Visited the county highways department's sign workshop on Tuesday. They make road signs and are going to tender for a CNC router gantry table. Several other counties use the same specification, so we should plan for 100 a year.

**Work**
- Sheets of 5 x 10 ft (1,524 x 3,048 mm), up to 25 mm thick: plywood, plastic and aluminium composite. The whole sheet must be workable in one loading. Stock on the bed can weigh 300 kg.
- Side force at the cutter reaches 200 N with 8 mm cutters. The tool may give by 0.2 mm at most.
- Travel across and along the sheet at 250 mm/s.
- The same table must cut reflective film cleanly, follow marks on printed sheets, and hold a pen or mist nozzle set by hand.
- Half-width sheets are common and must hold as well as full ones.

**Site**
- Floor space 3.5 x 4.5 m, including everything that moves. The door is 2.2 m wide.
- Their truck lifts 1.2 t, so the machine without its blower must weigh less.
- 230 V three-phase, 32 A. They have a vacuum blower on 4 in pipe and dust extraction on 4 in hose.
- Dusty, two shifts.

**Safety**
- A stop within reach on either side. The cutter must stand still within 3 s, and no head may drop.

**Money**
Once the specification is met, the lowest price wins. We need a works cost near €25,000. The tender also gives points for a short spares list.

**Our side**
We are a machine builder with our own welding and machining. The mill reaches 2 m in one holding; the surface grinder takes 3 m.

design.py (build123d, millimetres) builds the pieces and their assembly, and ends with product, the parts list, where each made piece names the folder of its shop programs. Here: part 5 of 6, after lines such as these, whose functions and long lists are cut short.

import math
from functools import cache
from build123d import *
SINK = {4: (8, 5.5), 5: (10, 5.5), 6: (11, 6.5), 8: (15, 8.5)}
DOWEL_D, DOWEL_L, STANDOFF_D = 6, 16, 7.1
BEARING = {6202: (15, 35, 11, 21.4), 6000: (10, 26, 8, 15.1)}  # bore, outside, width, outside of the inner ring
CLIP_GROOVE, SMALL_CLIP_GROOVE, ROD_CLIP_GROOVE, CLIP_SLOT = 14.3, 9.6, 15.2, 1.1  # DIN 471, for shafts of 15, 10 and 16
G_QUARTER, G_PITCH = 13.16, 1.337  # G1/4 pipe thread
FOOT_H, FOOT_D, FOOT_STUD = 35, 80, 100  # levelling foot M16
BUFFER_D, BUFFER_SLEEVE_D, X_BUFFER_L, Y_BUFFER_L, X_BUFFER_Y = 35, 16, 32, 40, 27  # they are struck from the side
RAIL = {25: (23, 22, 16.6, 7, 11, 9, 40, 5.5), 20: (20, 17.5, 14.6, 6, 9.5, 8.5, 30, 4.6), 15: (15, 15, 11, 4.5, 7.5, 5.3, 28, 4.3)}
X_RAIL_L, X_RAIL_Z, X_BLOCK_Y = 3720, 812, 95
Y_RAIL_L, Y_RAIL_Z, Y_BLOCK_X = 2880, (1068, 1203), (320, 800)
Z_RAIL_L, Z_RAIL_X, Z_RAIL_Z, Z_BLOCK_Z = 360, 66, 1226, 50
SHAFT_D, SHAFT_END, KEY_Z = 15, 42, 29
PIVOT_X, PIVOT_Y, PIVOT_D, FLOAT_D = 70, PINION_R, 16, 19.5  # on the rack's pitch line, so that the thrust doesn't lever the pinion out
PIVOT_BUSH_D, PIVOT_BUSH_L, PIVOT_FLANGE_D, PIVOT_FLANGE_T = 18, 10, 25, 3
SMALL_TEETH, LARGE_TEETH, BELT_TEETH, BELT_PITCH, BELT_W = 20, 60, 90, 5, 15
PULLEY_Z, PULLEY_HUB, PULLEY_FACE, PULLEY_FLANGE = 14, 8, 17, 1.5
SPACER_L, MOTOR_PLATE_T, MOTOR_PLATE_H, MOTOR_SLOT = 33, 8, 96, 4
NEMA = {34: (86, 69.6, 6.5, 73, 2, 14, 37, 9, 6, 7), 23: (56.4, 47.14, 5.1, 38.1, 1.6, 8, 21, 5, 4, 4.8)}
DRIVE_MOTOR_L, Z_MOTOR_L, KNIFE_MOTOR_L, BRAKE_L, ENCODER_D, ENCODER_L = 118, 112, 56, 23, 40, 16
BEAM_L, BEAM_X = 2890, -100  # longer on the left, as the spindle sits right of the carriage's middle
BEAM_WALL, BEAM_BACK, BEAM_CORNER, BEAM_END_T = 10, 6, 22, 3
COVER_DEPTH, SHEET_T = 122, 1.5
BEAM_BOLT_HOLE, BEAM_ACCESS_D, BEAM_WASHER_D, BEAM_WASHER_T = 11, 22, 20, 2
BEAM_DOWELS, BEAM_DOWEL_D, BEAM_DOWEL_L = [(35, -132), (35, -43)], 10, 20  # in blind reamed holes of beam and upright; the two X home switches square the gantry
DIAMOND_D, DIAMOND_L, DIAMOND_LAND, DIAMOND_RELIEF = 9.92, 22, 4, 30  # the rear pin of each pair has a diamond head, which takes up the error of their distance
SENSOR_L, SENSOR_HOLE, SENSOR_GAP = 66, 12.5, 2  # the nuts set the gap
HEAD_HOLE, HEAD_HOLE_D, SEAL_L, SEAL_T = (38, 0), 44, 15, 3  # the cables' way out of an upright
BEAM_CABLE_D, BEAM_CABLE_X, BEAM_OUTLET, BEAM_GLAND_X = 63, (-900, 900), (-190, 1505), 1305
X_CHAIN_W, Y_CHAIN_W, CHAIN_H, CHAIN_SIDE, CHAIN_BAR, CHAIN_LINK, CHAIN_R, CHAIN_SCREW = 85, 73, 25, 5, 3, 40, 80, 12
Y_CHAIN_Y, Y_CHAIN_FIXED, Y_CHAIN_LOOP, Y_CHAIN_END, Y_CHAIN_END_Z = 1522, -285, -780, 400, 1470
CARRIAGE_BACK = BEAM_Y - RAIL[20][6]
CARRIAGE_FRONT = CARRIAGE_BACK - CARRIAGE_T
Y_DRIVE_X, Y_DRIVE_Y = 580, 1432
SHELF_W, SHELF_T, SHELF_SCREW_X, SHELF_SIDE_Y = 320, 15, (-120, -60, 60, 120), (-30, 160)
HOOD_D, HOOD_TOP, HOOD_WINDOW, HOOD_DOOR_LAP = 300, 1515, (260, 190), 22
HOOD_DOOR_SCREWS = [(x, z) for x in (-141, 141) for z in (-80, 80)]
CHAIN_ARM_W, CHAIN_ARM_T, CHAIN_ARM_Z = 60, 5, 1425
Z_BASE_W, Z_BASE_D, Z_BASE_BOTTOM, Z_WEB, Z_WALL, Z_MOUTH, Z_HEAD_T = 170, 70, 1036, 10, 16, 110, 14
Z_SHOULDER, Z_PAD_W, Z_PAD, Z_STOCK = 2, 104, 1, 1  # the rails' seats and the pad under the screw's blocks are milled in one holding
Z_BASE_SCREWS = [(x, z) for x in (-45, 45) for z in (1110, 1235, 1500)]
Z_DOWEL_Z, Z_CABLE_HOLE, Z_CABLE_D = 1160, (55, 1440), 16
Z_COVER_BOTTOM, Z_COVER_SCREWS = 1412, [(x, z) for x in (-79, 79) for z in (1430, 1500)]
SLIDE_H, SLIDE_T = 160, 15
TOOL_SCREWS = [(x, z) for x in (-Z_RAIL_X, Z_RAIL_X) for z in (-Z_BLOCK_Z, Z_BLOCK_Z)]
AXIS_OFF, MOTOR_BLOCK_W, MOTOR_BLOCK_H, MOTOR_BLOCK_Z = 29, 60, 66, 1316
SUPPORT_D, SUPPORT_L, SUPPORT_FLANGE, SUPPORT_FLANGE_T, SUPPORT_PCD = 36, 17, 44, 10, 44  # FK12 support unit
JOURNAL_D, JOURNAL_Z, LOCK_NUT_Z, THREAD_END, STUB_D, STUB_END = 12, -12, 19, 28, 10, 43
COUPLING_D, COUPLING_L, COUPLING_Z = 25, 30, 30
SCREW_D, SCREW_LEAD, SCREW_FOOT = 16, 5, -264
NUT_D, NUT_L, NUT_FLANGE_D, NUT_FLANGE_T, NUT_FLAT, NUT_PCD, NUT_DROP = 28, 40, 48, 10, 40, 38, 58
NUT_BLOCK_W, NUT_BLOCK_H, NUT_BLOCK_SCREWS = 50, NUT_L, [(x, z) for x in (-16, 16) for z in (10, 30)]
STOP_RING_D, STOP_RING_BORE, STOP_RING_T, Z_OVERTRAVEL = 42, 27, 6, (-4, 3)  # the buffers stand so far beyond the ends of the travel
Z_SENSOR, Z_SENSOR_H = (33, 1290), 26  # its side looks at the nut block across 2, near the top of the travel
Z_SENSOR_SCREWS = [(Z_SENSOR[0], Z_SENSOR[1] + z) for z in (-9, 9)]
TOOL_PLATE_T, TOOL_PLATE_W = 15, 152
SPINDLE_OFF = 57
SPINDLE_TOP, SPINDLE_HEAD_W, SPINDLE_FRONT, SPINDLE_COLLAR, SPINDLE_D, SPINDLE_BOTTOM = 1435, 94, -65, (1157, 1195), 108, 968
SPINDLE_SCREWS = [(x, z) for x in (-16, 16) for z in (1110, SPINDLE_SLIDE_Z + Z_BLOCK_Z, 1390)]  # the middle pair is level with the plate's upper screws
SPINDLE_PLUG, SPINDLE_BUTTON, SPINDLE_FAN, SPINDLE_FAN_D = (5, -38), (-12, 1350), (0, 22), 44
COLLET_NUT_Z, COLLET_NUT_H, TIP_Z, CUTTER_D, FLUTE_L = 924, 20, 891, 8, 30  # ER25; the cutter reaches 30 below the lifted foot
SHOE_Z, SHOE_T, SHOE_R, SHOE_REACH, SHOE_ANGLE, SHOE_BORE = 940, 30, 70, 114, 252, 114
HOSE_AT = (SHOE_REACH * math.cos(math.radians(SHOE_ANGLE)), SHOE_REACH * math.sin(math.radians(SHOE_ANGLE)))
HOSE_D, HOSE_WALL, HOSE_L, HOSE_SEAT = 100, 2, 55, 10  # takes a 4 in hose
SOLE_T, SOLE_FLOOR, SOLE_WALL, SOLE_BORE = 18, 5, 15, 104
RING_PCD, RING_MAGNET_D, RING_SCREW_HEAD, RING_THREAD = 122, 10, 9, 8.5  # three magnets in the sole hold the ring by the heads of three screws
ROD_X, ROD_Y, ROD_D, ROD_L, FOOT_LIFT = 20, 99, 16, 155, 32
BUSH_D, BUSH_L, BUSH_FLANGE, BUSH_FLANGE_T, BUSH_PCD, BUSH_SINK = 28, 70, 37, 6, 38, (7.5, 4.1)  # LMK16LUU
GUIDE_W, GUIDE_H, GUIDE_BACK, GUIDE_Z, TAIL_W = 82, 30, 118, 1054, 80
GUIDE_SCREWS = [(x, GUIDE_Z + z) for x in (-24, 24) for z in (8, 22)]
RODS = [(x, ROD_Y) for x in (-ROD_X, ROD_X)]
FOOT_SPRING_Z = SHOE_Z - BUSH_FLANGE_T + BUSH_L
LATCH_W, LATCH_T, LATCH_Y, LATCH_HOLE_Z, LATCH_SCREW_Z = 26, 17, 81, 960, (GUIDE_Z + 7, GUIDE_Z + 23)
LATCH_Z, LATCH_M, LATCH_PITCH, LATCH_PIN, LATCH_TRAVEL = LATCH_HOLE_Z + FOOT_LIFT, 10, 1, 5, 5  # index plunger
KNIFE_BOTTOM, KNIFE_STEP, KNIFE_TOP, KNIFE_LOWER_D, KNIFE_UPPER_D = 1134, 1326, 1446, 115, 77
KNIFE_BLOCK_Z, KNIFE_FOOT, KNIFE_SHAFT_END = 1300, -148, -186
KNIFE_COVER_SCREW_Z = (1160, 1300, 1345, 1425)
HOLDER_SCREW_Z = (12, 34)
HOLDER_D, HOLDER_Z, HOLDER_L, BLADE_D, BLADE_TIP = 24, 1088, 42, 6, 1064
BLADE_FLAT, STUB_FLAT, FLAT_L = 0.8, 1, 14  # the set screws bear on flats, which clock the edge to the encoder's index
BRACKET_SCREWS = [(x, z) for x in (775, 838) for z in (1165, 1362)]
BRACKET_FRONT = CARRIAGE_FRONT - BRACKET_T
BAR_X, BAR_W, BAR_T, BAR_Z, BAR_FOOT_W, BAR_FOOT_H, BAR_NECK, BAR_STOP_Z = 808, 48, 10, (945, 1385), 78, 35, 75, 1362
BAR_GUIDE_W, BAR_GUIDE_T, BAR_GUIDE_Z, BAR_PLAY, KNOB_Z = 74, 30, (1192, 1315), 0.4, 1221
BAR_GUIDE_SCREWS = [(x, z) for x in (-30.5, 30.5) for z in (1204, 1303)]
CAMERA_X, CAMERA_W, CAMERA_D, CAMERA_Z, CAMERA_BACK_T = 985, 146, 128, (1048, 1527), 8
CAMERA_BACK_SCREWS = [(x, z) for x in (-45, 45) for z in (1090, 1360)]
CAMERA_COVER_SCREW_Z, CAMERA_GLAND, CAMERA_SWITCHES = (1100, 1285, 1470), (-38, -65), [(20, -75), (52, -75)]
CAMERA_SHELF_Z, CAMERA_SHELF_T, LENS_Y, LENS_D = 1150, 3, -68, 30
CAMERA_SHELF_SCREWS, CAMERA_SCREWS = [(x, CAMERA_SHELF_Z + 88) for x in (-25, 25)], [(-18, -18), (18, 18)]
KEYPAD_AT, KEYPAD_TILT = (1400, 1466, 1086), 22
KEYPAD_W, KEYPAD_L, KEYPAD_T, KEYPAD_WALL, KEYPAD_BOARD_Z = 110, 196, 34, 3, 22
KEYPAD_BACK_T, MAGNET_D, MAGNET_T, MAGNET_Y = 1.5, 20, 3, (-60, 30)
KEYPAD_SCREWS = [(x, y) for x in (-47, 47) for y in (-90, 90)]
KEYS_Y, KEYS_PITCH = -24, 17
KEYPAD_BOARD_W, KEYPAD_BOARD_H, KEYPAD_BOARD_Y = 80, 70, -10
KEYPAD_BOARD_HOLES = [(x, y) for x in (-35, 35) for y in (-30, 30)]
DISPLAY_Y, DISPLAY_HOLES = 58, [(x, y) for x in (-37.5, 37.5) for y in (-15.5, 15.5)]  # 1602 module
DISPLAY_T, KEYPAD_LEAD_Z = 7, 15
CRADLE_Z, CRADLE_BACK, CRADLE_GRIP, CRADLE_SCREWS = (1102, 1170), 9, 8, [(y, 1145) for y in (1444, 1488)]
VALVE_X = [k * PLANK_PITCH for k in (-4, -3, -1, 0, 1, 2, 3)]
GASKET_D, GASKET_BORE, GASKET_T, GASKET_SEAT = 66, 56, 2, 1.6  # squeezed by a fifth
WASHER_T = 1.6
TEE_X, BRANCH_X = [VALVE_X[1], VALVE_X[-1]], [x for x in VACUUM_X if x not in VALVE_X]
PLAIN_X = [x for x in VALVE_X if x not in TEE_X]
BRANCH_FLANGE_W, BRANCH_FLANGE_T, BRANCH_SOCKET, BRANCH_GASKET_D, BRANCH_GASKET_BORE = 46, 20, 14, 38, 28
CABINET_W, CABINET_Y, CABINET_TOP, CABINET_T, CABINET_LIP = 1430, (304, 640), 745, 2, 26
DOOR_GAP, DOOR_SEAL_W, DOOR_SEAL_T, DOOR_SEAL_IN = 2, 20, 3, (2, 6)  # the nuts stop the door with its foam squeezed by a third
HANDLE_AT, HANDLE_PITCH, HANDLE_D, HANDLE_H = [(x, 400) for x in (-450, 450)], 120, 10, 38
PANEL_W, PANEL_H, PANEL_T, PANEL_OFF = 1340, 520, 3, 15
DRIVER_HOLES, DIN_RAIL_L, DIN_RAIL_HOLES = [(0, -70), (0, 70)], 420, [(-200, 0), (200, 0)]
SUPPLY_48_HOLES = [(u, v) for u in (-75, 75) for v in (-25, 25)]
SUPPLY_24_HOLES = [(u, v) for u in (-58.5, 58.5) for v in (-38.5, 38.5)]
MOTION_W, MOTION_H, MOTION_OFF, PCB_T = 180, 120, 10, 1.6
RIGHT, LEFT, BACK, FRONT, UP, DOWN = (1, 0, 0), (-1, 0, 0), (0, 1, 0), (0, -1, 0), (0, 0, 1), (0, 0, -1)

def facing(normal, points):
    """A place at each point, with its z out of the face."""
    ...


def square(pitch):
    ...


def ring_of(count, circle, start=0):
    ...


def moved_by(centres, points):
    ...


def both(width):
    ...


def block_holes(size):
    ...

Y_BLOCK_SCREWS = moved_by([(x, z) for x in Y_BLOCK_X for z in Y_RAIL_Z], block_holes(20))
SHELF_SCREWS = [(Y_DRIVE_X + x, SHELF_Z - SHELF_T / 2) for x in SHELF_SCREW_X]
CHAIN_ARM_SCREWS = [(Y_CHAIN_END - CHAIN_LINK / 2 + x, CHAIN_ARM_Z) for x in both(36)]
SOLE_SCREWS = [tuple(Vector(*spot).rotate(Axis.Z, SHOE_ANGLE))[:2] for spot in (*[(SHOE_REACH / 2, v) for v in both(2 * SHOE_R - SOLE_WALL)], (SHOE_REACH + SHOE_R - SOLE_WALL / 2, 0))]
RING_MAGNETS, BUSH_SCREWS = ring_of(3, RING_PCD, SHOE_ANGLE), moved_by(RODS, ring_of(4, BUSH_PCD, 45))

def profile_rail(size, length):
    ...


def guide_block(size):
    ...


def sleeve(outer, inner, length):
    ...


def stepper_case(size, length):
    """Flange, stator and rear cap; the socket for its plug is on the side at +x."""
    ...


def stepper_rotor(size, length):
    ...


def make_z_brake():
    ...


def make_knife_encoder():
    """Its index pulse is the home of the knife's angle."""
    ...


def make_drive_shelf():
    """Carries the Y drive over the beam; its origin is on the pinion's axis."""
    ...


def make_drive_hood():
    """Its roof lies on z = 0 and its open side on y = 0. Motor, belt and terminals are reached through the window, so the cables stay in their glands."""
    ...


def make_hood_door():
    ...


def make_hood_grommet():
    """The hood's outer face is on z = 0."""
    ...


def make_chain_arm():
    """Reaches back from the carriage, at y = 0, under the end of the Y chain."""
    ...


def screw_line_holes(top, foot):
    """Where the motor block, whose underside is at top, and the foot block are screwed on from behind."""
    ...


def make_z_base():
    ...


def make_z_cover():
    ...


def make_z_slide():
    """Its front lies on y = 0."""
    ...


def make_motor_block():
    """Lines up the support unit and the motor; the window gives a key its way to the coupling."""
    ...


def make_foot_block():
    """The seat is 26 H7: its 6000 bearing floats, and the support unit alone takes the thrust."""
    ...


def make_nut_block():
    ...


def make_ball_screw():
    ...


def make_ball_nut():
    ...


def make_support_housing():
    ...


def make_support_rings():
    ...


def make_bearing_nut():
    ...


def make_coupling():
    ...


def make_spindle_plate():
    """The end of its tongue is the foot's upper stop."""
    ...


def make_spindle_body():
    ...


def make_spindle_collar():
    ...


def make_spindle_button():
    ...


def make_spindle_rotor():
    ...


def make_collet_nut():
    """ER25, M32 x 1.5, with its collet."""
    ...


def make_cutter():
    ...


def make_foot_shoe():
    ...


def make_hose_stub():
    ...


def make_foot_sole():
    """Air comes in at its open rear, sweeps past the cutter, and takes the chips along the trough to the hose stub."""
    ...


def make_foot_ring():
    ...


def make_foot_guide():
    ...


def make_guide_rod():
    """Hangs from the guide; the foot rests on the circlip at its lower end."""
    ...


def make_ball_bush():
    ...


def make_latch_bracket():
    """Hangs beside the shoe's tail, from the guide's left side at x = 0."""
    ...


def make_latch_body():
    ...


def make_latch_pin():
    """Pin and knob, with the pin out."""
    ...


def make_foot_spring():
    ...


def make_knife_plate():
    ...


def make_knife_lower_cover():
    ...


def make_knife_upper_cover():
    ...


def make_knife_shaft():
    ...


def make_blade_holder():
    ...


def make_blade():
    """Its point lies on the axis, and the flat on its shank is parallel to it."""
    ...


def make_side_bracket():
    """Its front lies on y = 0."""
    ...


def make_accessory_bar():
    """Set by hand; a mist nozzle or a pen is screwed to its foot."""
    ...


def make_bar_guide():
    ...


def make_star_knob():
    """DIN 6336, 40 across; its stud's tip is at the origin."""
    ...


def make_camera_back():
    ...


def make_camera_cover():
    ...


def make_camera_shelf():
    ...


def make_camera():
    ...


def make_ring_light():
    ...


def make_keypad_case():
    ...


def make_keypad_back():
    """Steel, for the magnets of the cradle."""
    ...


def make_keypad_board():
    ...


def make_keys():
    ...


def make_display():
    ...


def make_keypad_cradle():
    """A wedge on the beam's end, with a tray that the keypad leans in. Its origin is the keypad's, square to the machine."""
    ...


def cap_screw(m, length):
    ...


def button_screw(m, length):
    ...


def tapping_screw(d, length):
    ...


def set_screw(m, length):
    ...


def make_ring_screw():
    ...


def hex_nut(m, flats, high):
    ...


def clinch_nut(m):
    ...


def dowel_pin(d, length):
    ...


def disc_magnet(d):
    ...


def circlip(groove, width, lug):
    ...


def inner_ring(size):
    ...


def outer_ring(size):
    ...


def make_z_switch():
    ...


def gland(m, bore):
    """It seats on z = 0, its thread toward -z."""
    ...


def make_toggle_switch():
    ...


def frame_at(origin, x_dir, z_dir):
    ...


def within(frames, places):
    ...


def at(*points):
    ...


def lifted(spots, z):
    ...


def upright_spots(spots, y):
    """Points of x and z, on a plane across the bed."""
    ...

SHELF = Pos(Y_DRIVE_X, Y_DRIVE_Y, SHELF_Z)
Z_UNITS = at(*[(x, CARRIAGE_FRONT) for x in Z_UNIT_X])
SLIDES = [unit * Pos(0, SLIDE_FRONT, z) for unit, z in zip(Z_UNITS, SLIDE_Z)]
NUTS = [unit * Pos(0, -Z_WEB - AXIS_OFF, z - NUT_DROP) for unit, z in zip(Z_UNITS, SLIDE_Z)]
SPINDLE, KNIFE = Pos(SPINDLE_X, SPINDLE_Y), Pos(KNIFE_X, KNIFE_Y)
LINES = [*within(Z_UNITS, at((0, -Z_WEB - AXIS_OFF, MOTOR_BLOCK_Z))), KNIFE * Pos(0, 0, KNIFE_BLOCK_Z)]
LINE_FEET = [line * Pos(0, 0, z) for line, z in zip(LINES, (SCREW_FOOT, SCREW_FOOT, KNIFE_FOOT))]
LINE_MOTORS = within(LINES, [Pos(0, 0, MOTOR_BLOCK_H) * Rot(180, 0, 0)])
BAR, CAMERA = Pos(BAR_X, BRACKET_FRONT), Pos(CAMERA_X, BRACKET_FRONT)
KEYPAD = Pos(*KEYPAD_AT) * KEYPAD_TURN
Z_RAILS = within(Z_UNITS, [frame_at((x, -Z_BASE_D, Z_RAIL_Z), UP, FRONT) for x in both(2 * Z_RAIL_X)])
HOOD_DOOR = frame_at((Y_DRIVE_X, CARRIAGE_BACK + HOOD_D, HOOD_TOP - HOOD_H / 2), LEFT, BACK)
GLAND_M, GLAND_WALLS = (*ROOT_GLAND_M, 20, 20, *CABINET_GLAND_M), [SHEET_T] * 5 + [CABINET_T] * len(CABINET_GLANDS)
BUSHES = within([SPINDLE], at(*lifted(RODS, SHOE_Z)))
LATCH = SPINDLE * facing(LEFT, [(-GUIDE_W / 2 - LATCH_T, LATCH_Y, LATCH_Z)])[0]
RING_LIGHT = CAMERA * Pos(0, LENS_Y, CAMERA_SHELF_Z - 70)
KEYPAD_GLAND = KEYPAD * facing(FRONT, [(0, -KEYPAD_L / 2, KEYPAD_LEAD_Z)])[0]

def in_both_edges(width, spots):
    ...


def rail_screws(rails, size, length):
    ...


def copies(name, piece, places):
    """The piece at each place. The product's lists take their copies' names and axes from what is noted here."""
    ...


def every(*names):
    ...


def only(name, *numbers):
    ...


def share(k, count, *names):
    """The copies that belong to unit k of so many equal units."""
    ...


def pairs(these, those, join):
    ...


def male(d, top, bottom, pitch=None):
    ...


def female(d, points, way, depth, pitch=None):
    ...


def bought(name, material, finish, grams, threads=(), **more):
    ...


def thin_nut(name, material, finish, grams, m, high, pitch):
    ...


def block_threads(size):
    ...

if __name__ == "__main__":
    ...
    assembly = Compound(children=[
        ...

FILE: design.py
        *copies("Y block screw", cap_screw(5, 20), facing(FRONT, upright_spots(Y_BLOCK_SCREWS, CARRIAGE_FRONT + SINK[5][1]))),  # Y block screw
        *copies("Drive shelf", make_drive_shelf(), [SHELF * Pos(0, 0, -SHELF_T)]),  # Drive shelf
        *copies("Shelf screw", cap_screw(6, 30), facing(FRONT, upright_spots(SHELF_SCREWS, CARRIAGE_FRONT + SINK[6][1]))),  # Shelf screw
        *copies("Drive hood", make_drive_hood(), [frame_at((Y_DRIVE_X, CARRIAGE_BACK, HOOD_TOP), LEFT, DOWN)]),  # Drive hood
        *copies("Hood screw", button_screw(5, 10), within([SHELF], in_both_edges(SHELF_W + 2 * SHEET_T, [(y, -SHELF_T / 2) for y in SHELF_SIDE_Y]))),  # Hood screw
        *copies("Hood grommet", make_hood_grommet(), [frame_at((Y_DRIVE_X - SHELF_W / 2 - SHEET_T, Y_CHAIN_Y, Y_CHAIN_END_Z), BACK, LEFT)]),  # Hood grommet
        *copies("Hood nut", clinch_nut(5), within([HOOD_DOOR], facing(DOWN, lifted(HOOD_DOOR_SCREWS, -SHEET_T)))),  # Hood nut
        *copies("Hood door", make_hood_door(), [HOOD_DOOR]),  # Hood door
        *copies("Hood door screw", button_screw(5, 8), within([HOOD_DOOR], at(*lifted(HOOD_DOOR_SCREWS, SHEET_T)))),  # Hood door screw
        *copies("Chain arm", make_chain_arm(), at((Y_CHAIN_END - CHAIN_LINK / 2, CARRIAGE_BACK))),  # Chain arm
        *copies("Chain arm screw", cap_screw(6, 16), facing(BACK, upright_spots(CHAIN_ARM_SCREWS, CARRIAGE_BACK + CHAIN_ARM_T))),  # Chain arm screw
        *copies("Z dowel", dowel_pin(DOWEL_D, DOWEL_L), within(Z_UNITS, facing(FRONT, [(0, DOWEL_L / 2, Z_DOWEL_Z)]))),  # Z dowel
        *copies("Z base", make_z_base(), Z_UNITS),  # Z base
        *copies("Z base screw", cap_screw(6, 25), within(Z_UNITS, facing(FRONT, upright_spots(Z_BASE_SCREWS, -Z_WEB)))),  # Z base screw
        *copies("Z rail", profile_rail(15, Z_RAIL_L), Z_RAILS),  # Z rail
        *copies("Z rail screw", cap_screw(4, 20), rail_screws(Z_RAILS, 15, Z_RAIL_L)),  # Z rail screw
        *copies("Z switch", make_z_switch(), within(Z_UNITS, [frame_at((Z_SENSOR[0], -Z_WEB, Z_SENSOR[1]), RIGHT, FRONT)])),  # Z switch
        *copies("Z switch screw", cap_screw(4, 35), within(Z_UNITS, facing(FRONT, upright_spots(Z_SENSOR_SCREWS, -Z_WEB - Z_SENSOR_H)))),  # Z switch screw
        *copies("Z cover", make_z_cover(), Z_UNITS),  # Z cover
        *copies("Z cover screw", button_screw(4, 10), within(Z_UNITS, facing(FRONT, upright_spots(Z_COVER_SCREWS, -Z_BASE_D - Z_SHOULDER - SHEET_T)))),  # Z cover screw
        *copies("Motor block", make_motor_block(), LINES),  # Motor block
        *copies("Foot block", make_foot_block(), LINE_FEET),  # Foot block
        *copies("Z line screw", cap_screw(5, 12), within(Z_UNITS, facing(BACK, upright_spots(screw_line_holes(MOTOR_BLOCK_Z, SCREW_FOOT), -SINK[5][1])))),  # Z line screw
        *copies("Support housing", make_support_housing(), LINES),  # Support housing
        *copies("Support rings", make_support_rings(), LINES),  # Support rings
        *copies("Support screw", cap_screw(4, 14), within(LINES, facing(DOWN, lifted(ring_of(4, SUPPORT_PCD, 45), 4 - SUPPORT_FLANGE_T)))),  # Support screw
        *copies("Bearing nut", make_bearing_nut(), within(LINES, at((0, 0, LOCK_NUT_Z)))),  # Bearing nut
        *copies("Coupling", make_coupling(), within(LINES, at((0, 0, COUPLING_Z)))),  # Coupling
        *copies("Foot bearing outer", outer_ring(6000), within(LINE_FEET, at((0, 0, -BEARING[6000][2])))),  # Foot bearing outer
        *copies("Foot bearing inner", inner_ring(6000), within(LINE_FEET, at((0, 0, -BEARING[6000][2])))),  # Foot bearing inner
        *copies("Foot circlip", circlip(SMALL_CLIP_GROOVE, 1.8, 3.3), within(LINE_FEET, at((0, 0, -BEARING[6000][2] - 1.05)))),  # Foot circlip
        *copies("Ball screw", make_ball_screw(), LINES[:2]),  # Ball screw
        *copies("Z motor", stepper_case(23, Z_MOTOR_L), LINE_MOTORS[:2]),  # Z motor
        *copies("Z rotor", stepper_rotor(23, Z_MOTOR_L), LINE_MOTORS[:2]),  # Z rotor
        *copies("Z brake", make_z_brake(), LINE_MOTORS[:2]),  # Z brake
        *copies("Small motor screw", cap_screw(5, 14), within(LINE_MOTORS, facing(DOWN, lifted(square(NEMA[23][1]), -NEMA[23][7])))),  # Small motor screw
        *copies("Ball nut", make_ball_nut(), NUTS),  # Ball nut
        *copies("Nut block", make_nut_block(), NUTS),  # Nut block
        *copies("Ball nut screw", cap_screw(5, 20), within(NUTS, facing(DOWN, lifted(ring_of(4, NUT_PCD, 45), -NUT_FLANGE_T)))),  # Ball nut screw
        *copies("Stop ring", sleeve(STOP_RING_D, STOP_RING_BORE, STOP_RING_T), within(NUTS, at((0, 0, NUT_BLOCK_H))) + LINE_FEET[:2]),  # Stop ring
        *copies("Z block", guide_block(15), within(SLIDES, [frame_at((x, SLIDE_T + RAIL[15][6], z), UP, FRONT) for x, z in TOOL_SCREWS])),  # Z block
        *copies("Z slide", make_z_slide(), SLIDES),  # Z slide
        *copies("Z block screw", cap_screw(4, 14), within(SLIDES, facing(FRONT, upright_spots(moved_by(TOOL_SCREWS, block_holes(15)), SINK[4][1])))),  # Z block screw
        *copies("Nut block screw", cap_screw(6, 20), within(SLIDES, facing(FRONT, upright_spots(moved_by([(0, -NUT_DROP)], NUT_BLOCK_SCREWS), SINK[6][1])))),  # Nut block screw
        *copies("Tool screw", cap_screw(6, 20), within(SLIDES, facing(FRONT, upright_spots(TOOL_SCREWS, SINK[6][1] - TOOL_PLATE_T)))),  # Tool screw
        *copies("Spindle plate", make_spindle_plate(), [SPINDLE]),  # Spindle plate
        *copies("Spindle body", make_spindle_body(), [SPINDLE]),  # Spindle body
        *copies("Spindle collar", make_spindle_collar(), [SPINDLE]),  # Spindle collar
        *copies("Spindle button", make_spindle_button(), within([SPINDLE], facing(FRONT, upright_spots([SPINDLE_BUTTON], SPINDLE_FRONT)))),  # Spindle button
        *copies("Spindle rotor", make_spindle_rotor(), [SPINDLE]),  # Spindle rotor

        *copies("Spindle screw", cap_screw(8, 20), within([SPINDLE], facing(BACK, upright_spots(SPINDLE_SCREWS, SPINDLE_OFF + TOOL_PLATE_T - SINK[8][1])))),  # Spindle screw
        *copies("Collet nut", make_collet_nut(), [SPINDLE * Pos(0, 0, COLLET_NUT_Z)]),  # Collet nut
        *copies("Cutter", make_cutter(), [SPINDLE * Pos(0, 0, TIP_Z)]),  # Cutter
        *copies("Foot guide", make_foot_guide(), [SPINDLE * Pos(0, 0, GUIDE_Z)]),  # Foot guide
        *copies("Guide screw", cap_screw(6, 20), within([SPINDLE], facing(FRONT, upright_spots(GUIDE_SCREWS, SPINDLE_OFF + SINK[6][1])))),  # Guide screw
        *copies("Ball bush", make_ball_bush(), BUSHES),  # Ball bush
        *copies("Bush screw", cap_screw(4, 10), within([SPINDLE], facing(DOWN, lifted(BUSH_SCREWS, SHOE_Z - BUSH_FLANGE_T + BUSH_SINK[1])))),  # Bush screw
        *copies("Guide rod", make_guide_rod(), within([SPINDLE], at(*lifted(RODS, GUIDE_Z + GUIDE_H)))),  # Guide rod
        *copies("Rod circlip", circlip(ROD_CLIP_GROOVE, 2.2, 3.7), within(BUSHES, at((0, 0, -BUSH_FLANGE_T - 1)))),  # Rod circlip
        *copies("Latch bracket", make_latch_bracket(), [SPINDLE * Pos(-GUIDE_W / 2, LATCH_Y)]),  # Latch bracket
        *copies("Latch screw", cap_screw(5, 18), within([SPINDLE], facing(LEFT, [(SINK[5][1] - LATCH_T - GUIDE_W / 2, LATCH_Y, z) for z in LATCH_SCREW_Z]))),  # Latch screw
        *copies("Latch body", make_latch_body(), [LATCH]),  # Latch body
        *copies("Latch pin", make_latch_pin(), [LATCH * Pos(0, 0, LATCH_TRAVEL)]),  # Latch pin
        *copies("Foot spring", make_foot_spring(), within([SPINDLE], at(*lifted(RODS, FOOT_SPRING_Z)))),  # Foot spring
        *copies("Foot shoe", make_foot_shoe(), [SPINDLE * Pos(0, 0, SHOE_Z)]),  # Foot shoe
        *copies("Hose stub", make_hose_stub(), [SPINDLE * Pos(*HOSE_AT, SHOE_Z + SHOE_T - HOSE_SEAT)]),  # Hose stub
        *copies("Foot sole", make_foot_sole(), [SPINDLE * Pos(0, 0, SHOE_Z - SOLE_T)]),  # Foot sole
        *copies("Sole screw", cap_screw(4, 20), within([SPINDLE], facing(DOWN, lifted(SOLE_SCREWS, SHOE_Z - SOLE_T + SINK[4][1])))),  # Sole screw
        *copies("Foot ring", make_foot_ring(), [SPINDLE * Pos(0, 0, SHOE_Z - SOLE_T)]),  # Foot ring
        *copies("Ring screw", make_ring_screw(), within([SPINDLE], at(*lifted(RING_MAGNETS, SHOE_Z - SOLE_T)))),  # Ring screw
        *copies("Ring magnet", disc_magnet(RING_MAGNET_D), within([SPINDLE], at(*lifted(RING_MAGNETS, SHOE_Z - SOLE_T)))),  # Ring magnet
        *copies("Knife plate", make_knife_plate(), [KNIFE]),  # Knife plate
        *copies("Knife line screw", cap_screw(5, 18), within([KNIFE], facing(BACK, upright_spots(screw_line_holes(KNIFE_BLOCK_Z, KNIFE_FOOT), AXIS_OFF + TOOL_PLATE_T - SINK[5][1])))),  # Knife line screw
        *copies("Knife shaft", make_knife_shaft(), LINES[2:]),  # Knife shaft
        *copies("Knife motor", stepper_case(23, KNIFE_MOTOR_L), LINE_MOTORS[2:]),  # Knife motor
        *copies("Knife rotor", stepper_rotor(23, KNIFE_MOTOR_L), LINE_MOTORS[2:]),  # Knife rotor
        *copies("Knife encoder", make_knife_encoder(), LINE_MOTORS[2:]),  # Knife encoder
        *copies("Blade holder", make_blade_holder(), [KNIFE * Pos(0, 0, HOLDER_Z)]),  # Blade holder
        *copies("Blade", make_blade(), [KNIFE * Pos(0, 0, BLADE_TIP)]),  # Blade
        *copies("Holder screw", set_screw(5, 8), within([KNIFE], facing(FRONT, [(0, flat - d / 2 - 8, HOLDER_Z + z) for d, flat, z in zip((BLADE_D, STUB_D), (BLADE_FLAT, STUB_FLAT), HOLDER_SCREW_Z)]))),  # Holder screw
        *copies("Knife lower cover", make_knife_lower_cover(), [KNIFE * frame_at((0, AXIS_OFF + TOOL_PLATE_T - KNIFE_LOWER_D, 0), LEFT, BACK)]),  # Knife lower cover
        *copies("Knife upper cover", make_knife_upper_cover(), [KNIFE * frame_at((0, AXIS_OFF + TOOL_PLATE_T - KNIFE_UPPER_D + 0.2, 0), LEFT, BACK)]),  # Knife upper cover
        *copies("Knife cover screw", button_screw(4, 8), within([KNIFE], in_both_edges(TOOL_PLATE_W + 2 * SHEET_T, [(AXIS_OFF + TOOL_PLATE_T / 2, z) for z in KNIFE_COVER_SCREW_Z]))),  # Knife cover screw
        *copies("Side bracket", make_side_bracket(), at((0, BRACKET_FRONT))),  # Side bracket
        *copies("Bracket screw", cap_screw(6, 20), facing(FRONT, upright_spots(BRACKET_SCREWS, BRACKET_FRONT + SINK[6][1]))),  # Bracket screw
        *copies("Accessory bar", make_accessory_bar(), [BAR]),  # Accessory bar
        *copies("Bar stop screw", cap_screw(5, 8), within([BAR], facing(FRONT, [(0, -BAR_T, BAR_STOP_Z)]))),  # Bar stop screw
        *copies("Bar guide", make_bar_guide(), [BAR]),  # Bar guide
        *copies("Bar guide screw", cap_screw(5, 35), within([BAR], facing(FRONT, upright_spots(BAR_GUIDE_SCREWS, SINK[5][1] - BAR_GUIDE_T)))),  # Bar guide screw
        *copies("Star knob", make_star_knob(), within([BAR], facing(FRONT, [(0, -BAR_T, KNOB_Z)]))),  # Star knob
        *copies("Camera back", make_camera_back(), [CAMERA]),  # Camera back
        *copies("Camera back screw", cap_screw(6, 20), within([CAMERA], facing(FRONT, upright_spots(CAMERA_BACK_SCREWS, -CAMERA_BACK_T)))),  # Camera back screw
        *copies("Camera shelf", make_camera_shelf(), [CAMERA]),  # Camera shelf
        *copies("Camera shelf screw", cap_screw(5, 10), within([CAMERA], facing(FRONT, upright_spots(CAMERA_SHELF_SCREWS, -CAMERA_BACK_T - CAMERA_SHELF_T)))),  # Camera shelf screw
        *copies("Camera", make_camera(), [CAMERA * Pos(0, LENS_Y, CAMERA_SHELF_Z)]),  # Camera
        *copies("Camera screw", cap_screw(4, 8), within([CAMERA * Pos(0, LENS_Y)], facing(DOWN, lifted(CAMERA_SCREWS, CAMERA_SHELF_Z - CAMERA_SHELF_T)))),  # Camera screw
        *copies("Ring light", make_ring_light(), [RING_LIGHT]),  # Ring light
        *copies("Ring light screw", set_screw(4, 10), within([RING_LIGHT], facing(FRONT, [(0, -LENS_D / 2 - 10, 7)]))),  # Ring light screw
        *copies("Camera cover", make_camera_cover(), [CAMERA * frame_at((0, -CAMERA_D, 0), LEFT, BACK)]),  # Camera cover
        *copies("Camera cover screw", button_screw(4, 8), within([CAMERA], in_both_edges(CAMERA_W, [(-CAMERA_BACK_T / 2, z) for z in CAMERA_COVER_SCREW_Z]))),  # Camera cover screw
        *copies("Toggle switch", make_toggle_switch(), within([CAMERA], at(*lifted(CAMERA_SWITCHES, CAMERA_Z[1])))),  # Toggle switch
        *copies("Toggle nut", hex_nut(6, 8, 2), within([CAMERA], at(*lifted(CAMERA_SWITCHES, CAMERA_Z[1])))),  # Toggle nut
        *copies("Keypad cradle", make_keypad_cradle(), at(KEYPAD_AT)),  # Keypad cradle
        *copies("Cradle nut", clinch_nut(5), facing(LEFT, [(BEAM_X + BEAM_L / 2, y, z) for y, z in CRADLE_SCREWS])),  # Cradle nut
        *copies("Cradle screw", cap_screw(5, 14), facing(RIGHT, [(BEAM_X + BEAM_L / 2 + BEAM_END_T + CRADLE_GRIP, y, z) for y, z in CRADLE_SCREWS])),  # Cradle screw
        *copies("Magnet", disc_magnet(MAGNET_D), within([KEYPAD], at(*[(0, y, -MAGNET_T) for y in MAGNET_Y]))),  # Magnet
        *copies("Keypad case", make_keypad_case(), [KEYPAD]),  # Keypad case
        *copies("Keypad back", make_keypad_back(), [KEYPAD]),  # Keypad back
        *copies("Keypad screw", tapping_screw(2.9, 13), within([KEYPAD], facing(DOWN, KEYPAD_SCREWS))),  # Keypad screw
        *copies("Keys", make_keys(), [KEYPAD * Pos(0, KEYS_Y, KEYPAD_T)]),  # Keys
        *copies("Display", make_display(), [KEYPAD * Pos(0, DISPLAY_Y, KEYPAD_T - KEYPAD_WALL - DISPLAY_T)]),  # Display
        *copies("Display screw", tapping_screw(2.2, 6.5), within([KEYPAD * Pos(0, DISPLAY_Y)], facing(DOWN, lifted(DISPLAY_HOLES, KEYPAD_T - KEYPAD_WALL - DISPLAY_T - PCB_T)))),  # Display screw
        *copies("Keypad board", make_keypad_board(), [KEYPAD * Pos(0, KEYPAD_BOARD_Y, KEYPAD_BOARD_Z) * Rot(0, 180, 0)]),  # Keypad board
        *copies("Keypad board screw", tapping_screw(2.9, 9.5), within([KEYPAD * Pos(0, KEYPAD_BOARD_Y)], facing(DOWN, lifted(KEYPAD_BOARD_HOLES, KEYPAD_BOARD_Z - PCB_T)))),  # Keypad board screw
        *copies("Keypad gland", gland(12, 6.5), [KEYPAD_GLAND]),  # Keypad gland
        *copies("Keypad gland nut", hex_nut(12, 17, 4), [KEYPAD_GLAND * Pos(0, 0, -KEYPAD_WALL - 4)]),  # Keypad gland nut
    ])

    STEEL, SHEET, PLATE, EXTRUSION = "mild steel S235", "steel DC01", "aluminium 6061-T6", "aluminium 6063-T6"
    CREAM, BRIGHT, BLACK, GREY = "#c9b897 paint", "aluminium", "black plastic", "#8e8e92 paint"
    made = {
        (STEEL, CREAM): ["Side beam", "Beam plug", "Rail seat", "Second rail seat", "Limit strip", "Leg", "Foot plate", "Gusset", "Cross member", "End member", "Leg member", "Tie", "Long tie", "Cabinet bearer", "Tray arm",
                         "Chain tray", "Apron", "Tow bracket", "Chain arm", "Beam end plate", "Keypad end plate", "Rail guard", "Cord arm"],
        (STEEL, "black paint"): ["Manifold hanger"],
        (SHEET, CREAM): ["Manifold guard", "Button bracket", "Cabinet shell", "Cabinet vent side", "Cabinet gland side", "Cabinet jamb", "Cabinet door", "Right drive cover", "Left drive cover", "Drive hood", "Hood door"],
        (SHEET, "black paint"): ["Keypad back"],
        (SHEET, "#3a1f27 paint"): ["Knife lower cover", "Knife upper cover"],
        (SHEET, GREY): ["Camera cover", "Z cover", "Camera shelf"],
        ("galvanised steel DX51D", "zinc steel"): ["Mounting panel"],
        (EXTRUSION, BRIGHT): ["Deck plank", "Vacuum plank", "Edge strip", "Z base"],
        (EXTRUSION, CREAM): ["Beam"],
        ("aluminium A356", CREAM): ["Right upright", "Left upright"],
        (PLATE, CREAM): ["Carriage plate", "Side bracket"],
        (PLATE, BRIGHT): ["Cover post", "Drive plate", "Bearing cartridge", "Motor plate", "Spring lug", "Drive shelf", "Motor block", "Foot block", "Nut block", "Z slide", "Spindle plate", "Foot guide", "Foot shoe",
                          "Latch bracket", "Hose stub", "Knife plate", "Accessory bar", "Bar guide", "Camera back"],
        ("steel C45", "blackened steel"): ["X rack", "Pivot sleeve", "Knife shaft", "Blade holder"],
        ("steel C45", "steel"): ["Y rack"],
        ("case-hardening steel 16MnCr5", "steel"): ["Pinion shaft"],
        ("spring steel", "steel"): ["Mesh spring", "Foot spring"],
        ("acetal (POM)", BLACK): ["Foot ring"],
        ("PVC", BLACK): ["Manifold", "Pipe tail", "Riser", "Deck flange", "Tee nipple", "Branch pipe", "Branch riser", "Branch flange", "Foot sole"],
        ("ABS", BLACK): ["Plank cap"],
        ("PA12", BLACK): ["Keypad cradle", "Keypad case"],
        ("FR4", "green plastic"): ["Motion board", "Keypad board"],
    }
    FOOT, VALVE, COUPLER, GAUGE = "levelling foot M16x100, pad 80", "PVC ball valve 1 1/2 in", "rubber pipe coupler 1 1/2 in", "vacuum gauge 63, -1 to 0 bar, G1/4"
    FAN, STOP, PLUNGER = "fan 120x38 24 V 6 W", "emergency stop button 22, 2 NC, 24 V", "index plunger M10x1, pin 5, travel 5, with rest position"
    X_BUFFER, Y_BUFFER = (f"rubber buffer bush {BUFFER_D}x{length} on a steel sleeve, bore 8" for length in (X_BUFFER_L, Y_BUFFER_L))
    DRIVE_MOTOR, Z_MOTOR, KNIFE_MOTOR = "stepper motor NEMA 34, 8.5 N m, 6 A", "stepper motor NEMA 23, 3 N m, 4.2 A, with power-off brake 2 N m 24 V 4 W", "stepper motor NEMA 23, 1.2 N m, 2.8 A, with index encoder 24 V"
    BALL_SCREW, SUPPORT, SPINDLE_MOTOR = "ball screw 16x5 with flange nut, ends machined", "ball screw support unit FK12", "spindle motor 3.5 kW 230 V 12 A 18000 rpm ER25, with 24 V fan and thermal switch"
    units = {
        "Foot stud": bought(FOOT, "steel", "zinc steel", 216, [male(16, FOOT_STUD, 0)]),
        "Foot pad": bought(FOOT, "PA6-GF30", BLACK, 45),
        "Foot lock nut": {"bought": "ISO4032 M16"},
        "Push button": bought("push button 16, 24 V 1 A", "PA6", BLACK, 12, [male(16, 0, -13, 1)]),
        "Push button nut": thin_nut("panel nut M16x1", "brass", "chrome", 3, 16, 3, 1),
        "Cord switch": bought("pull-cord emergency stop switch, 2 NC, 24 V, latching, trips on pull and on slack, cord square to its base, with 4 m of cord and clamps", "PBT-GF30", "yellow plastic", 220),
        "Ring bolt": bought("ring bolt DIN 580 M8", "steel", "zinc steel", 55, [male(8, 0, -13)]),
        "Spoilboard": bought("MDF sheet 61 x 121 x 1/4 in", "MDF", "#d9a95c paint", 22000),
        "Pipe cap": bought("PVC pipe cap 4 in", "PVC", BLACK, 330),
        "Pipe coupling": bought("PVC pipe coupling 4 in", "PVC", BLACK, 310),
        "Reducing tee": bought("PVC reducing tee 1 1/2 x 1 in", "PVC", BLACK, 170),
        "Branch tee": bought("PVC tee 1 in", "PVC", BLACK, 90),
        "Branch elbow": bought("PVC elbow 1 in", "PVC", BLACK, 65),
        "Coupler sleeve": bought(COUPLER, "rubber EPDM", "black rubber", 48),
        "Hose clip": bought("worm-drive hose clip 50-70", "stainless steel 304", "stainless steel", 20),
        "Valve body": bought(VALVE, "PVC", BLACK, 290),
        "Valve handle": bought(VALVE, "PVC", "#b02a1c plastic", 140),
        "Gauge case": bought(GAUGE, "steel", "black paint", 110, [male(G_QUARTER, 0, -11, G_PITCH)]),
        "Gauge dial": bought(GAUGE, "aluminium", "white paint", 7),
        "Flange gasket": bought(f"flat gasket ring {GASKET_D}x{GASKET_BORE}x{GASKET_T}", "rubber EPDM", "black rubber", 2.3),
        "Branch gasket": bought(f"flat gasket ring {BRANCH_GASKET_D}x{BRANCH_GASKET_BORE}x{GASKET_T}", "rubber EPDM", "black rubber", 1.2),
        "Flange washer": {"bought": "ISO7089 M6"},
        "Strip screw": bought("socket head screw M6x18, 8.8, with captive washer", "steel", "blackened steel", 7.5, [male(6, 0, WASHER_T - 18)]),
        "Beam diamond pin": bought(f"diamond locating pin, hardened, shank {BEAM_DOWEL_D} s6, head {DIAMOND_D}, {DIAMOND_L} long", "steel", "steel", 12),
        "Beam bolt": bought("socket head screw M10x30, 8.8, with captive washer", "steel", "zinc steel", 34, [male(10, 0, BEAM_WASHER_T - 30)]),
        "Tension nut": {"bought": "ISO4035 M6"},
        "Door earth nut": {"bought": "ISO4032 M5"},
        "USB socket": bought("USB-B panel socket M20x1.5 with lead", "PA6", BLACK, 14, [male(20, 0, -18, 1.5)]),
        "USB socket nut": thin_nut("gland lock nut M20x1.5", "PA6", BLACK, 2, 20, 5, 1.5),
        "Air inlet": bought("round air inlet with filter mat for a 120 fan", "ABS", "#c9b897 plastic", 260),
        "Air outlet": bought("round air outlet with filter mat, bore 116", "ABS", "#c9b897 plastic", 260),
        "Outlet nut": {"bought": "ISO10511 M4"},
        "Door nut": {"bought": f"STANDOFF M5x{CABINET_T + DOOR_GAP}"},
        "Door seal": bought(f"self-adhesive sealing foam {DOOR_SEAL_W}x{DOOR_SEAL_T}", "foam", "black rubber", 35),
        "Door handle": bought(f"bow handle {HANDLE_D}x{HANDLE_PITCH}, M5", "aluminium", "black paint", 36, female(5, [(x, 0, 0) for x in both(HANDLE_PITCH)], UP, 12)),
        "Fan frame": bought(FAN, "PBT-GF30", BLACK, 180),
        "Fan rotor": bought(FAN, "PBT-GF30", BLACK, 124),
        "Fan nut": {"bought": "ISO10511 M4"},
        "Panel standoff": {"bought": f"STANDOFF M5x{PANEL_OFF}"},
        "Stepper driver": bought("stepper driver 24-80 V 7.2 A, step and direction, with alarm contact", "aluminium", "black paint", 570),
        "Inverter": bought("frequency inverter 230 V 4 kW 17 A, with heat sink, fan, brake chopper and safe torque off", "aluminium", "dark grey paint", 2600),
        "Braking resistor": bought("braking resistor 75 ohm 300 W in an aluminium case", "aluminium", BRIGHT, 650),
        "Motor supply": bought("enclosed power supply 230 V to 48 V 12.5 A 600 W", "aluminium", BRIGHT, 980, female(4, lifted(SUPPLY_48_HOLES, 0), UP, 4)),
        "Control supply": bought("enclosed power supply 230 V to 24 V 6.5 A 150 W", "aluminium", BRIGHT, 480, female(3, lifted(SUPPLY_24_HOLES, 0), UP, 2.5)),
        "DIN rail": bought(f"top-hat rail 35x7.5, {DIN_RAIL_L} long", "steel", "zinc steel", 0.35 * DIN_RAIL_L),
        "Breaker": bought("circuit breaker 3-pole 32 A, main switch and fuse", "PA6 V0", "light grey plastic", 360),
        "Contactor": bought("contactor 3-pole 32 A with mirror contact, coil 24 V 5 W", "PA6 V0", "dark grey plastic", 530),
        "Safety relay": bought("safety relay 24 V, two channels, with instant and off-delayed contacts", "PA6 V0", "yellow plastic", 360),
        "Fuse holder": bought("fuse holder 4-pole 10x38, with fuses of 10 A and 2 A", "PA6 V0", "light grey plastic", 240),
        "Terminal row": bought("terminal block row 4 mm2 with earth terminals and a fuse terminal of 2 A", "PA6 V0", "grey plastic", 210),
        "Board standoff": bought("hexagon standoff M3x10 male-female", "brass", "brass", 2, [male(3, 0, -6), *female(3, [(0, 0, MOTION_OFF)], DOWN, 7)]),
        "Cable gland": bought("cable gland M20x1.5", "PA6", BLACK, 11, [male(20, 0, -9, 1.5)]),
        "Gland nut": thin_nut("gland lock nut M20x1.5", "PA6", BLACK, 2, 20, 5, 1.5),
        "Large gland": bought("cable gland M25x1.5", "PA6", BLACK, 18, [male(25, 0, -9, 1.5)]),
        "Large gland nut": thin_nut("gland lock nut M25x1.5", "PA6", BLACK, 3, 25, 5, 1.5),
        "Right head seal": bought(f"slit rubber cable seal for a {HEAD_HOLE_D} hole, three cables", "rubber EPDM", "black rubber", 13),
        "Left head seal": bought(f"slit rubber cable seal for a {HEAD_HOLE_D} hole, one cable", "rubber EPDM", "black rubber", 14),
        "Cable bush": bought(f"push-in rubber grommet for a {BEAM_CABLE_D} hole", "rubber EPDM", "black rubber", 12),
        "Keypad gland": bought("cable gland M12x1.5", "PA6", BLACK, 4, [male(12, 0, -9, 1.5)]),
        "Keypad gland nut": thin_nut("gland lock nut M12x1.5", "PA6", BLACK, 1, 12, 4, 1.5),
        "X rail": bought(f"profile rail size 25, {X_RAIL_L} long", "steel", "steel", 3.21 * X_RAIL_L),
        "Y rail": bought(f"profile rail size 20, {Y_RAIL_L} long", "steel", "steel", 2.21 * Y_RAIL_L),
        "Z rail": bought(f"profile rail size 15, {Z_RAIL_L} long", "steel", "steel", 1.45 * Z_RAIL_L),
        "X block": bought("ball guide block size 25, preloaded", "steel", "steel", 510, block_threads(25)),
        "Y block": bought("ball guide block size 20, preloaded", "steel", "steel", 300, block_threads(20)),
        "Z block": bought("ball guide block size 15, preloaded", "steel", "steel", 180, block_threads(15)),
        "X buffer": bought(X_BUFFER, "rubber NR", "black rubber", 28),
        "X buffer sleeve": bought(X_BUFFER, "steel", "blackened steel", 37),
        "Y buffer": bought(Y_BUFFER, "rubber NR", "black rubber", 35),
        "Y buffer sleeve": bought(Y_BUFFER, "steel", "blackened steel", 46),
        "Edge trim": bought("push-on edge trim for 1.5 mm sheet", "rubber EPDM", "black rubber", 3),
        "Hood grommet": bought("oval rubber grommet for an 80x30 slot, 1.5 mm panel", "rubber EPDM", "black rubber", 4),
        "Chain end": bought("cable chain end link 75x19", "PA6-GF30", BLACK, 25),
        "Y chain end": bought("cable chain end link 63x19", "PA6-GF30", BLACK, 23),
        "Earth tag": bought("ring terminal M5, 4 mm2", "copper", "tin", 2),
        "Home switch": bought("inductive proximity switch M12, 24 V, 4 mm", "brass", "chrome", 35, [male(12, SENSOR_L, 0)]),
        "Switch nut": thin_nut("panel nut M12x1", "brass", "chrome", 4, 12, 4, 1),
        "Z switch": bought("block inductive proximity switch for all metals, 24 V, 4 mm", "PBT-GF30", "yellow plastic", 18),
        "Junction block": bought("multi-deck terminal block 10 A", "PA6 V0", "grey plastic", 30),
        "Stop button": bought(STOP, "PA6", BLACK, 42, [male(22, 0, -13, 1)]),
        "Stop mushroom": bought(STOP, "PA6", "red plastic", 14),
        "Stop button nut": thin_nut("ring nut M22x1", "PA6", BLACK, 3, 22, 6, 1),
        "Pinion bearing outer": {"bought": "BEARING 6202"},
        "Pinion bearing inner": {"bought": "BEARING 6202"},
        "Foot bearing outer": {"bought": "BEARING 6000"},
        "Foot bearing inner": {"bought": "BEARING 6000"},
        "Pinion circlip": bought("external circlip DIN 471 15x1", "spring steel", "blackened steel", 0.7, flexible=True),
        "Foot circlip": bought("external circlip DIN 471 10x1", "spring steel", "blackened steel", 0.3, flexible=True),
        "Rod circlip": bought("external circlip DIN 471 16x1", "spring steel", "blackened steel", 0.7, flexible=True),
        "Pinion key": bought("parallel key DIN 6885 A 5x5x20", "steel", "steel", 3.7),
        "Motor key": bought("parallel key DIN 6885 A 5x5x20", "steel", "steel", 3.7),
        "Large pulley": bought("timing pulley HTD 5M, 60 teeth, bore 15 with keyway", "aluminium", BRIGHT, 400, female(5, [(0, 25, PULLEY_HUB / 2)], FRONT, 25 - SHAFT_D / 2)),
        "Small pulley": bought("timing pulley HTD 5M, 20 teeth, bore 14 with keyway", "aluminium", BRIGHT, 38, female(5, [(0, 13, PULLEY_HUB / 2)], FRONT, 13 - NEMA[34][5] / 2)),
        "Timing belt": bought(f"timing belt HTD {BELT_TEETH * BELT_PITCH}-5M-{BELT_W}", "rubber CR", "black rubber", 23, flexible=True),
        "Spacer": bought(f"spacer sleeve 12x6.4x{SPACER_L}", "aluminium", BRIGHT, 7),
        "Drive motor": bought(DRIVE_MOTOR, "steel", "black paint", 2550),
        "Drive rotor": bought(DRIVE_MOTOR, "steel", "steel", 1250),
        "Pivot bush": bought(f"wrapped composite bush {PIVOT_D}x{PIVOT_BUSH_D}x{PIVOT_BUSH_L}, PTFE-lined", "steel", "tin", 4),
        "Spring washer": {"bought": "ISO7093 large washer M6", "material": "steel", "finish": "zinc steel", "grams": 2.8},
        "Support housing": bought(SUPPORT, "steel", "blackened steel", 190),
        "Support rings": bought(SUPPORT, "steel", "steel", 50),
        "Bearing nut": thin_nut("bearing lock nut M12x1", "steel", "blackened steel", 14, JOURNAL_D, 8, 1),
        "Coupling": bought("clamp coupling 25x30, bores 8 and 10", "aluminium", BRIGHT, 34),
        "Ball screw": bought(BALL_SCREW, "steel", "steel", 430, [male(JOURNAL_D, THREAD_END, LOCK_NUT_Z - 1)]),
        "Ball nut": bought(BALL_SCREW, "steel", "steel", 220),
        "Stop ring": bought(f"buffer ring {STOP_RING_D}x{STOP_RING_BORE}x{STOP_RING_T}, 90 Shore A", "rubber NBR", "black rubber", 4),
        "Z motor": bought(Z_MOTOR, "steel", "black paint", 1150),
        "Z rotor": bought(Z_MOTOR, "steel", "steel", 480),
        "Z brake": bought(Z_MOTOR, "steel", "steel", 320),
        "Knife motor": bought(KNIFE_MOTOR, "steel", "black paint", 510),
        "Knife rotor": bought(KNIFE_MOTOR, "steel", "steel", 190),
        "Knife encoder": bought(KNIFE_MOTOR, "PBT-GF30", BLACK, 25),
        "Spindle body": bought(SPINDLE_MOTOR, "aluminium", "#17191a paint", 9600, female(8, upright_spots(SPINDLE_SCREWS, SPINDLE_OFF), FRONT, 16)),
        "Spindle collar": bought(SPINDLE_MOTOR, "aluminium", BRIGHT, 260),
        "Spindle button": bought(SPINDLE_MOTOR, "PC", "#19b37a plastic", 3),
        "Spindle rotor": bought(SPINDLE_MOTOR, "steel", "steel", 3200, [male(32, COLLET_NUT_Z + COLLET_NUT_H, COLLET_NUT_Z + 4, 1.5)]),
        "Collet nut": bought("ER25 clamp nut with slit collet, 8 mm", "steel", "blackened steel", 130, female(32, [(0, 0, COLLET_NUT_H)], DOWN, COLLET_NUT_H - 4, 1.5)),
        "Cutter": bought("carbide-tipped router cutter 8 mm, two flutes", "steel", "steel", 21),
        "Ball bush": bought("long linear ball bush with square flange LMK16LUU", "steel", "steel", 200),
        "Guide rod": bought(f"linear shaft {ROD_D} h6 x {ROD_L}, hardened 60 HRC and ground, with circlip groove", "steel", "steel", 244),
        "Latch body": bought(PLUNGER, "steel", "zinc steel", 10, [male(LATCH_M, -1, -LATCH_T, LATCH_PITCH)]),
        "Latch pin": bought(PLUNGER, "steel", BLACK, 10),
        "Blade": bought("tangential knife blade, 6 mm shank with clamping flat", "steel", "steel", 7.4),
        "Star knob": bought("star knob DIN 6336 40, stud M8x25", "PA6-GF30", BLACK, 32, [male(8, 25, 0)]),
        "Camera": bought("machine vision camera 24 V 3 W with lens", "aluminium", "black paint", 330, female(4, lifted(CAMERA_SCREWS, 0), UP, 7)),
        "Ring light": bought("LED ring light 24 V 4 W", "aluminium", "black paint", 140, female(4, [(0, -42, 7)], BACK, 42 - LENS_D / 2)),
        "Toggle switch": bought("toggle switch 24 V 2 A", "brass", "chrome", 5, [male(6, 7, -SHEET_T, 0.75)]),
        "Toggle nut": thin_nut("panel nut M6x0.75", "brass", "chrome", 0.4, 6, 2, 0.75),
        "Keys": bought("membrane keypad 4x4, self-adhesive", "PET", "dark grey plastic", 8),
        "Display": bought("LCD module 1602, 5 V", "glass", "#5b6b4a plastic", 32),
    }

    # The three belt drives: right X, left X, Y. The three shaft lines: knife Z, spindle Z, knife angle
    DRIVE_NAMES, DRIVE_BODIES, DRIVE_AXES, DRIVE_WAYS = ("right X", "left X", "Y"), ("gantry", "gantry", "carriage"), ("X", "X", "Y"), (1, -1, 1)
    DRIVE_FIXED = ["Drive plate", "Bearing cartridge", "Cartridge screw", "Pinion bearing outer", "Timing belt", "Spacer", "Motor plate", "Spacer screw", "Drive motor", "Drive motor screw", "Pivot screw",
                   "Pivot bush", "Pivot sleeve", "Spring lug", "Lug screw", "Mesh spring", "Spring washer", "Tension bolt", "Tension nut", "Home switch", "Switch nut", "Junction block", "Junction screw"]
    LINE_FIXED = ["Motor block", "Foot block", "Support housing", "Support screw", "Foot bearing outer", "Small motor screw"]
    LINE_TURNING = ["Support rings", "Bearing nut", "Coupling", "Foot bearing inner", "Foot circlip"]
    SLIDE_PARTS = ["Ball nut", "Nut block", "Ball nut screw", "Z block", "Z slide", "Z block screw", "Nut block screw", "Tool screw"]
    HEADS = ("knife", "spindle")
    shafts, rotors = every("Ball screw", "Knife shaft"), every("Z rotor", "Knife rotor")

    def gland_at(*places):
        """The gland and its nut at each of these places of GLANDS."""
        return [f"{name}-{GLAND_M[:k + 1].count(GLAND_M[k])}" for k in places for name in {20: ("Cable gland", "Gland nut"), 25: ("Large gland", "Large gland nut")}[GLAND_M[k]]]

    bodies = {
        "base": ["Side beam-1"],
        "gantry": every("X block", "Right upright", "Left upright", "X block screw", "Beam dowel", "Beam diamond pin", "Beam", "Beam bolt", "Beam end plate", "Keypad end plate", "End plate screw", "Tow bracket", "Tow screw", "Post stud", "Cover post",
                        "Right drive cover", "Left drive cover", "Drive cover screw", "Stop button", "Stop mushroom", "Stop button nut", "Y rail", "Y rail screw", "Y rack", "Y rack screw", "Magnet", "Keypad cradle", "Cradle screw",
                        "Cradle nut", "Edge trim", "Y buffer", "Y buffer sleeve", "Y buffer screw", "Home flag", "Rail guard", "Rail guard screw", "Right head seal", "Left head seal", "Cable bush",
                        "Keypad case", "Keypad back", "Keypad screw", "Keys", "Display", "Display screw", "Keypad board", "Keypad board screw", "Keypad gland", "Keypad gland nut")
        + share(0, 3, *DRIVE_FIXED) + share(1, 3, *DRIVE_FIXED) + ["Earth tag-3", "Earth screw-3", "Chain end-2", "Y chain end-1", "Cable gland-8"] + only("Chain screw", 3, 4, 5, 6),
        "carriage": every("Y block", "Carriage plate", "Y block screw", "Drive shelf", "Shelf screw", "Drive hood", "Hood screw", "Chain arm", "Chain arm screw", "Z dowel", "Z base", "Z base screw", "Z rail", "Z rail screw", "Z switch",
                          "Z switch screw", "Z cover", "Z cover screw", "Z line screw", "Z motor", "Z brake", "Side bracket", "Bracket screw", "Bar guide", "Bar guide screw", "Star knob", "Camera back", "Camera back screw",
                          "Camera shelf", "Camera shelf screw", "Camera", "Camera screw", "Ring light", "Ring light screw", "Camera cover", "Camera cover screw", "Toggle switch", "Toggle nut",
                          "Hood grommet", "Hood nut", "Hood door", "Hood door screw") + ["Earth tag-4", "Earth screw-4"]
        + share(2, 3, *DRIVE_FIXED) + share(0, 3, *LINE_FIXED) + share(1, 3, *LINE_FIXED) + ["Y chain end-2"] + only("Chain screw", 7, 8) + gland_at(0, 1, 2, 4) + only("Stop ring", 3, 4),
        "knife slide": share(0, 2, *SLIDE_PARTS) + share(2, 3, *LINE_FIXED) + every("Knife plate", "Knife line screw", "Knife motor", "Knife encoder", "Knife lower cover", "Knife upper cover", "Knife cover screw") + gland_at(3) + ["Stop ring-1"],
        "spindle slide": share(1, 2, *SLIDE_PARTS) + every("Spindle plate", "Spindle body", "Spindle collar", "Spindle button", "Spindle screw", "Foot guide", "Guide screw", "Guide rod", "Rod circlip", "Foot spring",
                                                           "Latch bracket", "Latch screw", "Latch body") + ["Earth tag-5", "Earth screw-5", "Stop ring-2"],
        "spindle shaft": every("Spindle rotor", "Collet nut", "Cutter"),
        "knife shaft": share(2, 3, *LINE_TURNING) + every("Knife shaft", "Knife rotor", "Blade holder", "Blade", "Holder screw"),
        "foot": every("Ball bush", "Bush screw", "Foot shoe", "Hose stub", "Foot sole", "Sole screw", "Ring magnet", "Foot ring", "Ring screw"),
        "latch": every("Latch pin"),
        "bar": every("Accessory bar", "Bar stop screw"),
        **{f"{head} screw": share(k, 3, *LINE_TURNING) + [shafts[k], rotors[k]] for k, head in enumerate(HEADS)},
        **{f"{name} pinion": share(k, 3, "Pinion shaft", "Pinion bearing inner", "Pinion circlip", "Pinion key", "Large pulley", "Large pulley screw") for k, name in enumerate(DRIVE_NAMES)},

        **{f"{name} rotor": share(k, 3, "Drive rotor", "Motor key", "Small pulley", "Small pulley screw") for k, name in enumerate(DRIVE_NAMES)},
        **{f"valve {k + 1}": [handle] for k, handle in enumerate(every("Valve handle"))},
    }

    beams, legs, tails, long_ties = every("Side beam"), every("Leg"), every("Pipe tail"), every("Long tie")
    leg_beams = [beams[0]] * 3 + [beams[1]] * 3
    planks, nipples = every("Deck plank", "Vacuum plank"), every("Tee nipple")
    valve_ends, deck_ends = [[nipples[TEE_X.index(x) + k] if x in TEE_X else f"Riser-{PLAIN_X.index(x) + 1}" for x in VALVE_X] for k in (0, 2)]
    branch_ends = ["Branch elbow-1", "Branch tee-1", "Branch elbow-2"]
    joins = [
        *pairs(every("Beam plug"), beams * 2, "weld"),
        *pairs(every("Rail seat", "Second rail seat", "Limit strip"), beams * 4, "weld"),
        *pairs(legs, leg_beams, "weld"),
        *pairs(legs, every("Foot plate"), "weld"),
        *pairs(every("Gusset"), leg_beams, "weld"),
        *pairs(every("Gusset"), only("Leg", 1, 2, 3, 6, 5, 4), "weld"),
        *[[member, beam, "weld"] for member in every("Cross member", "End member") for beam in beams],
        *pairs(legs, every("Leg member") * 2, "weld"),
        *pairs(legs, every("Tie") * 2, "weld"),
        *pairs(long_ties * 2, only("Leg", 1, 2, 6, 5, 2, 3, 5, 4), "weld"),
        *[[bearer, tie, "weld"] for bearer in every("Cabinet bearer") for tie in only("Long tie", 1, 4)],
        *pairs(every("Tray arm"), legs, "weld"),
        *[[side, "Cabinet shell-1", "weld"] for side in every("Cabinet vent side", "Cabinet gland side")],
        *pairs(every("Cabinet jamb"), every("Cabinet gland side", "Cabinet vent side"), "weld"),
        *[[nut, "Cabinet shell-1", "press"] for nut in every("Door nut")[:-2] + every("Panel standoff", "Door pin")],
        *pairs(every("Door nut")[-2:], only("Cabinet jamb", 2, 1), "press"),
        ["Door seal-1", "Cabinet door-1", "glue"],
        *[[nut, sheet, "press"] for name, sheet in (("Tray nut", "Chain tray-1"), ("Hood nut", "Drive hood-1"), ("Cradle nut", "Keypad end plate-1")) for nut in every(name)],
        ["Edge trim-1", "Right drive cover-1", "clamp"],
        ["Hood grommet-1", "Drive hood-1", "snap"],
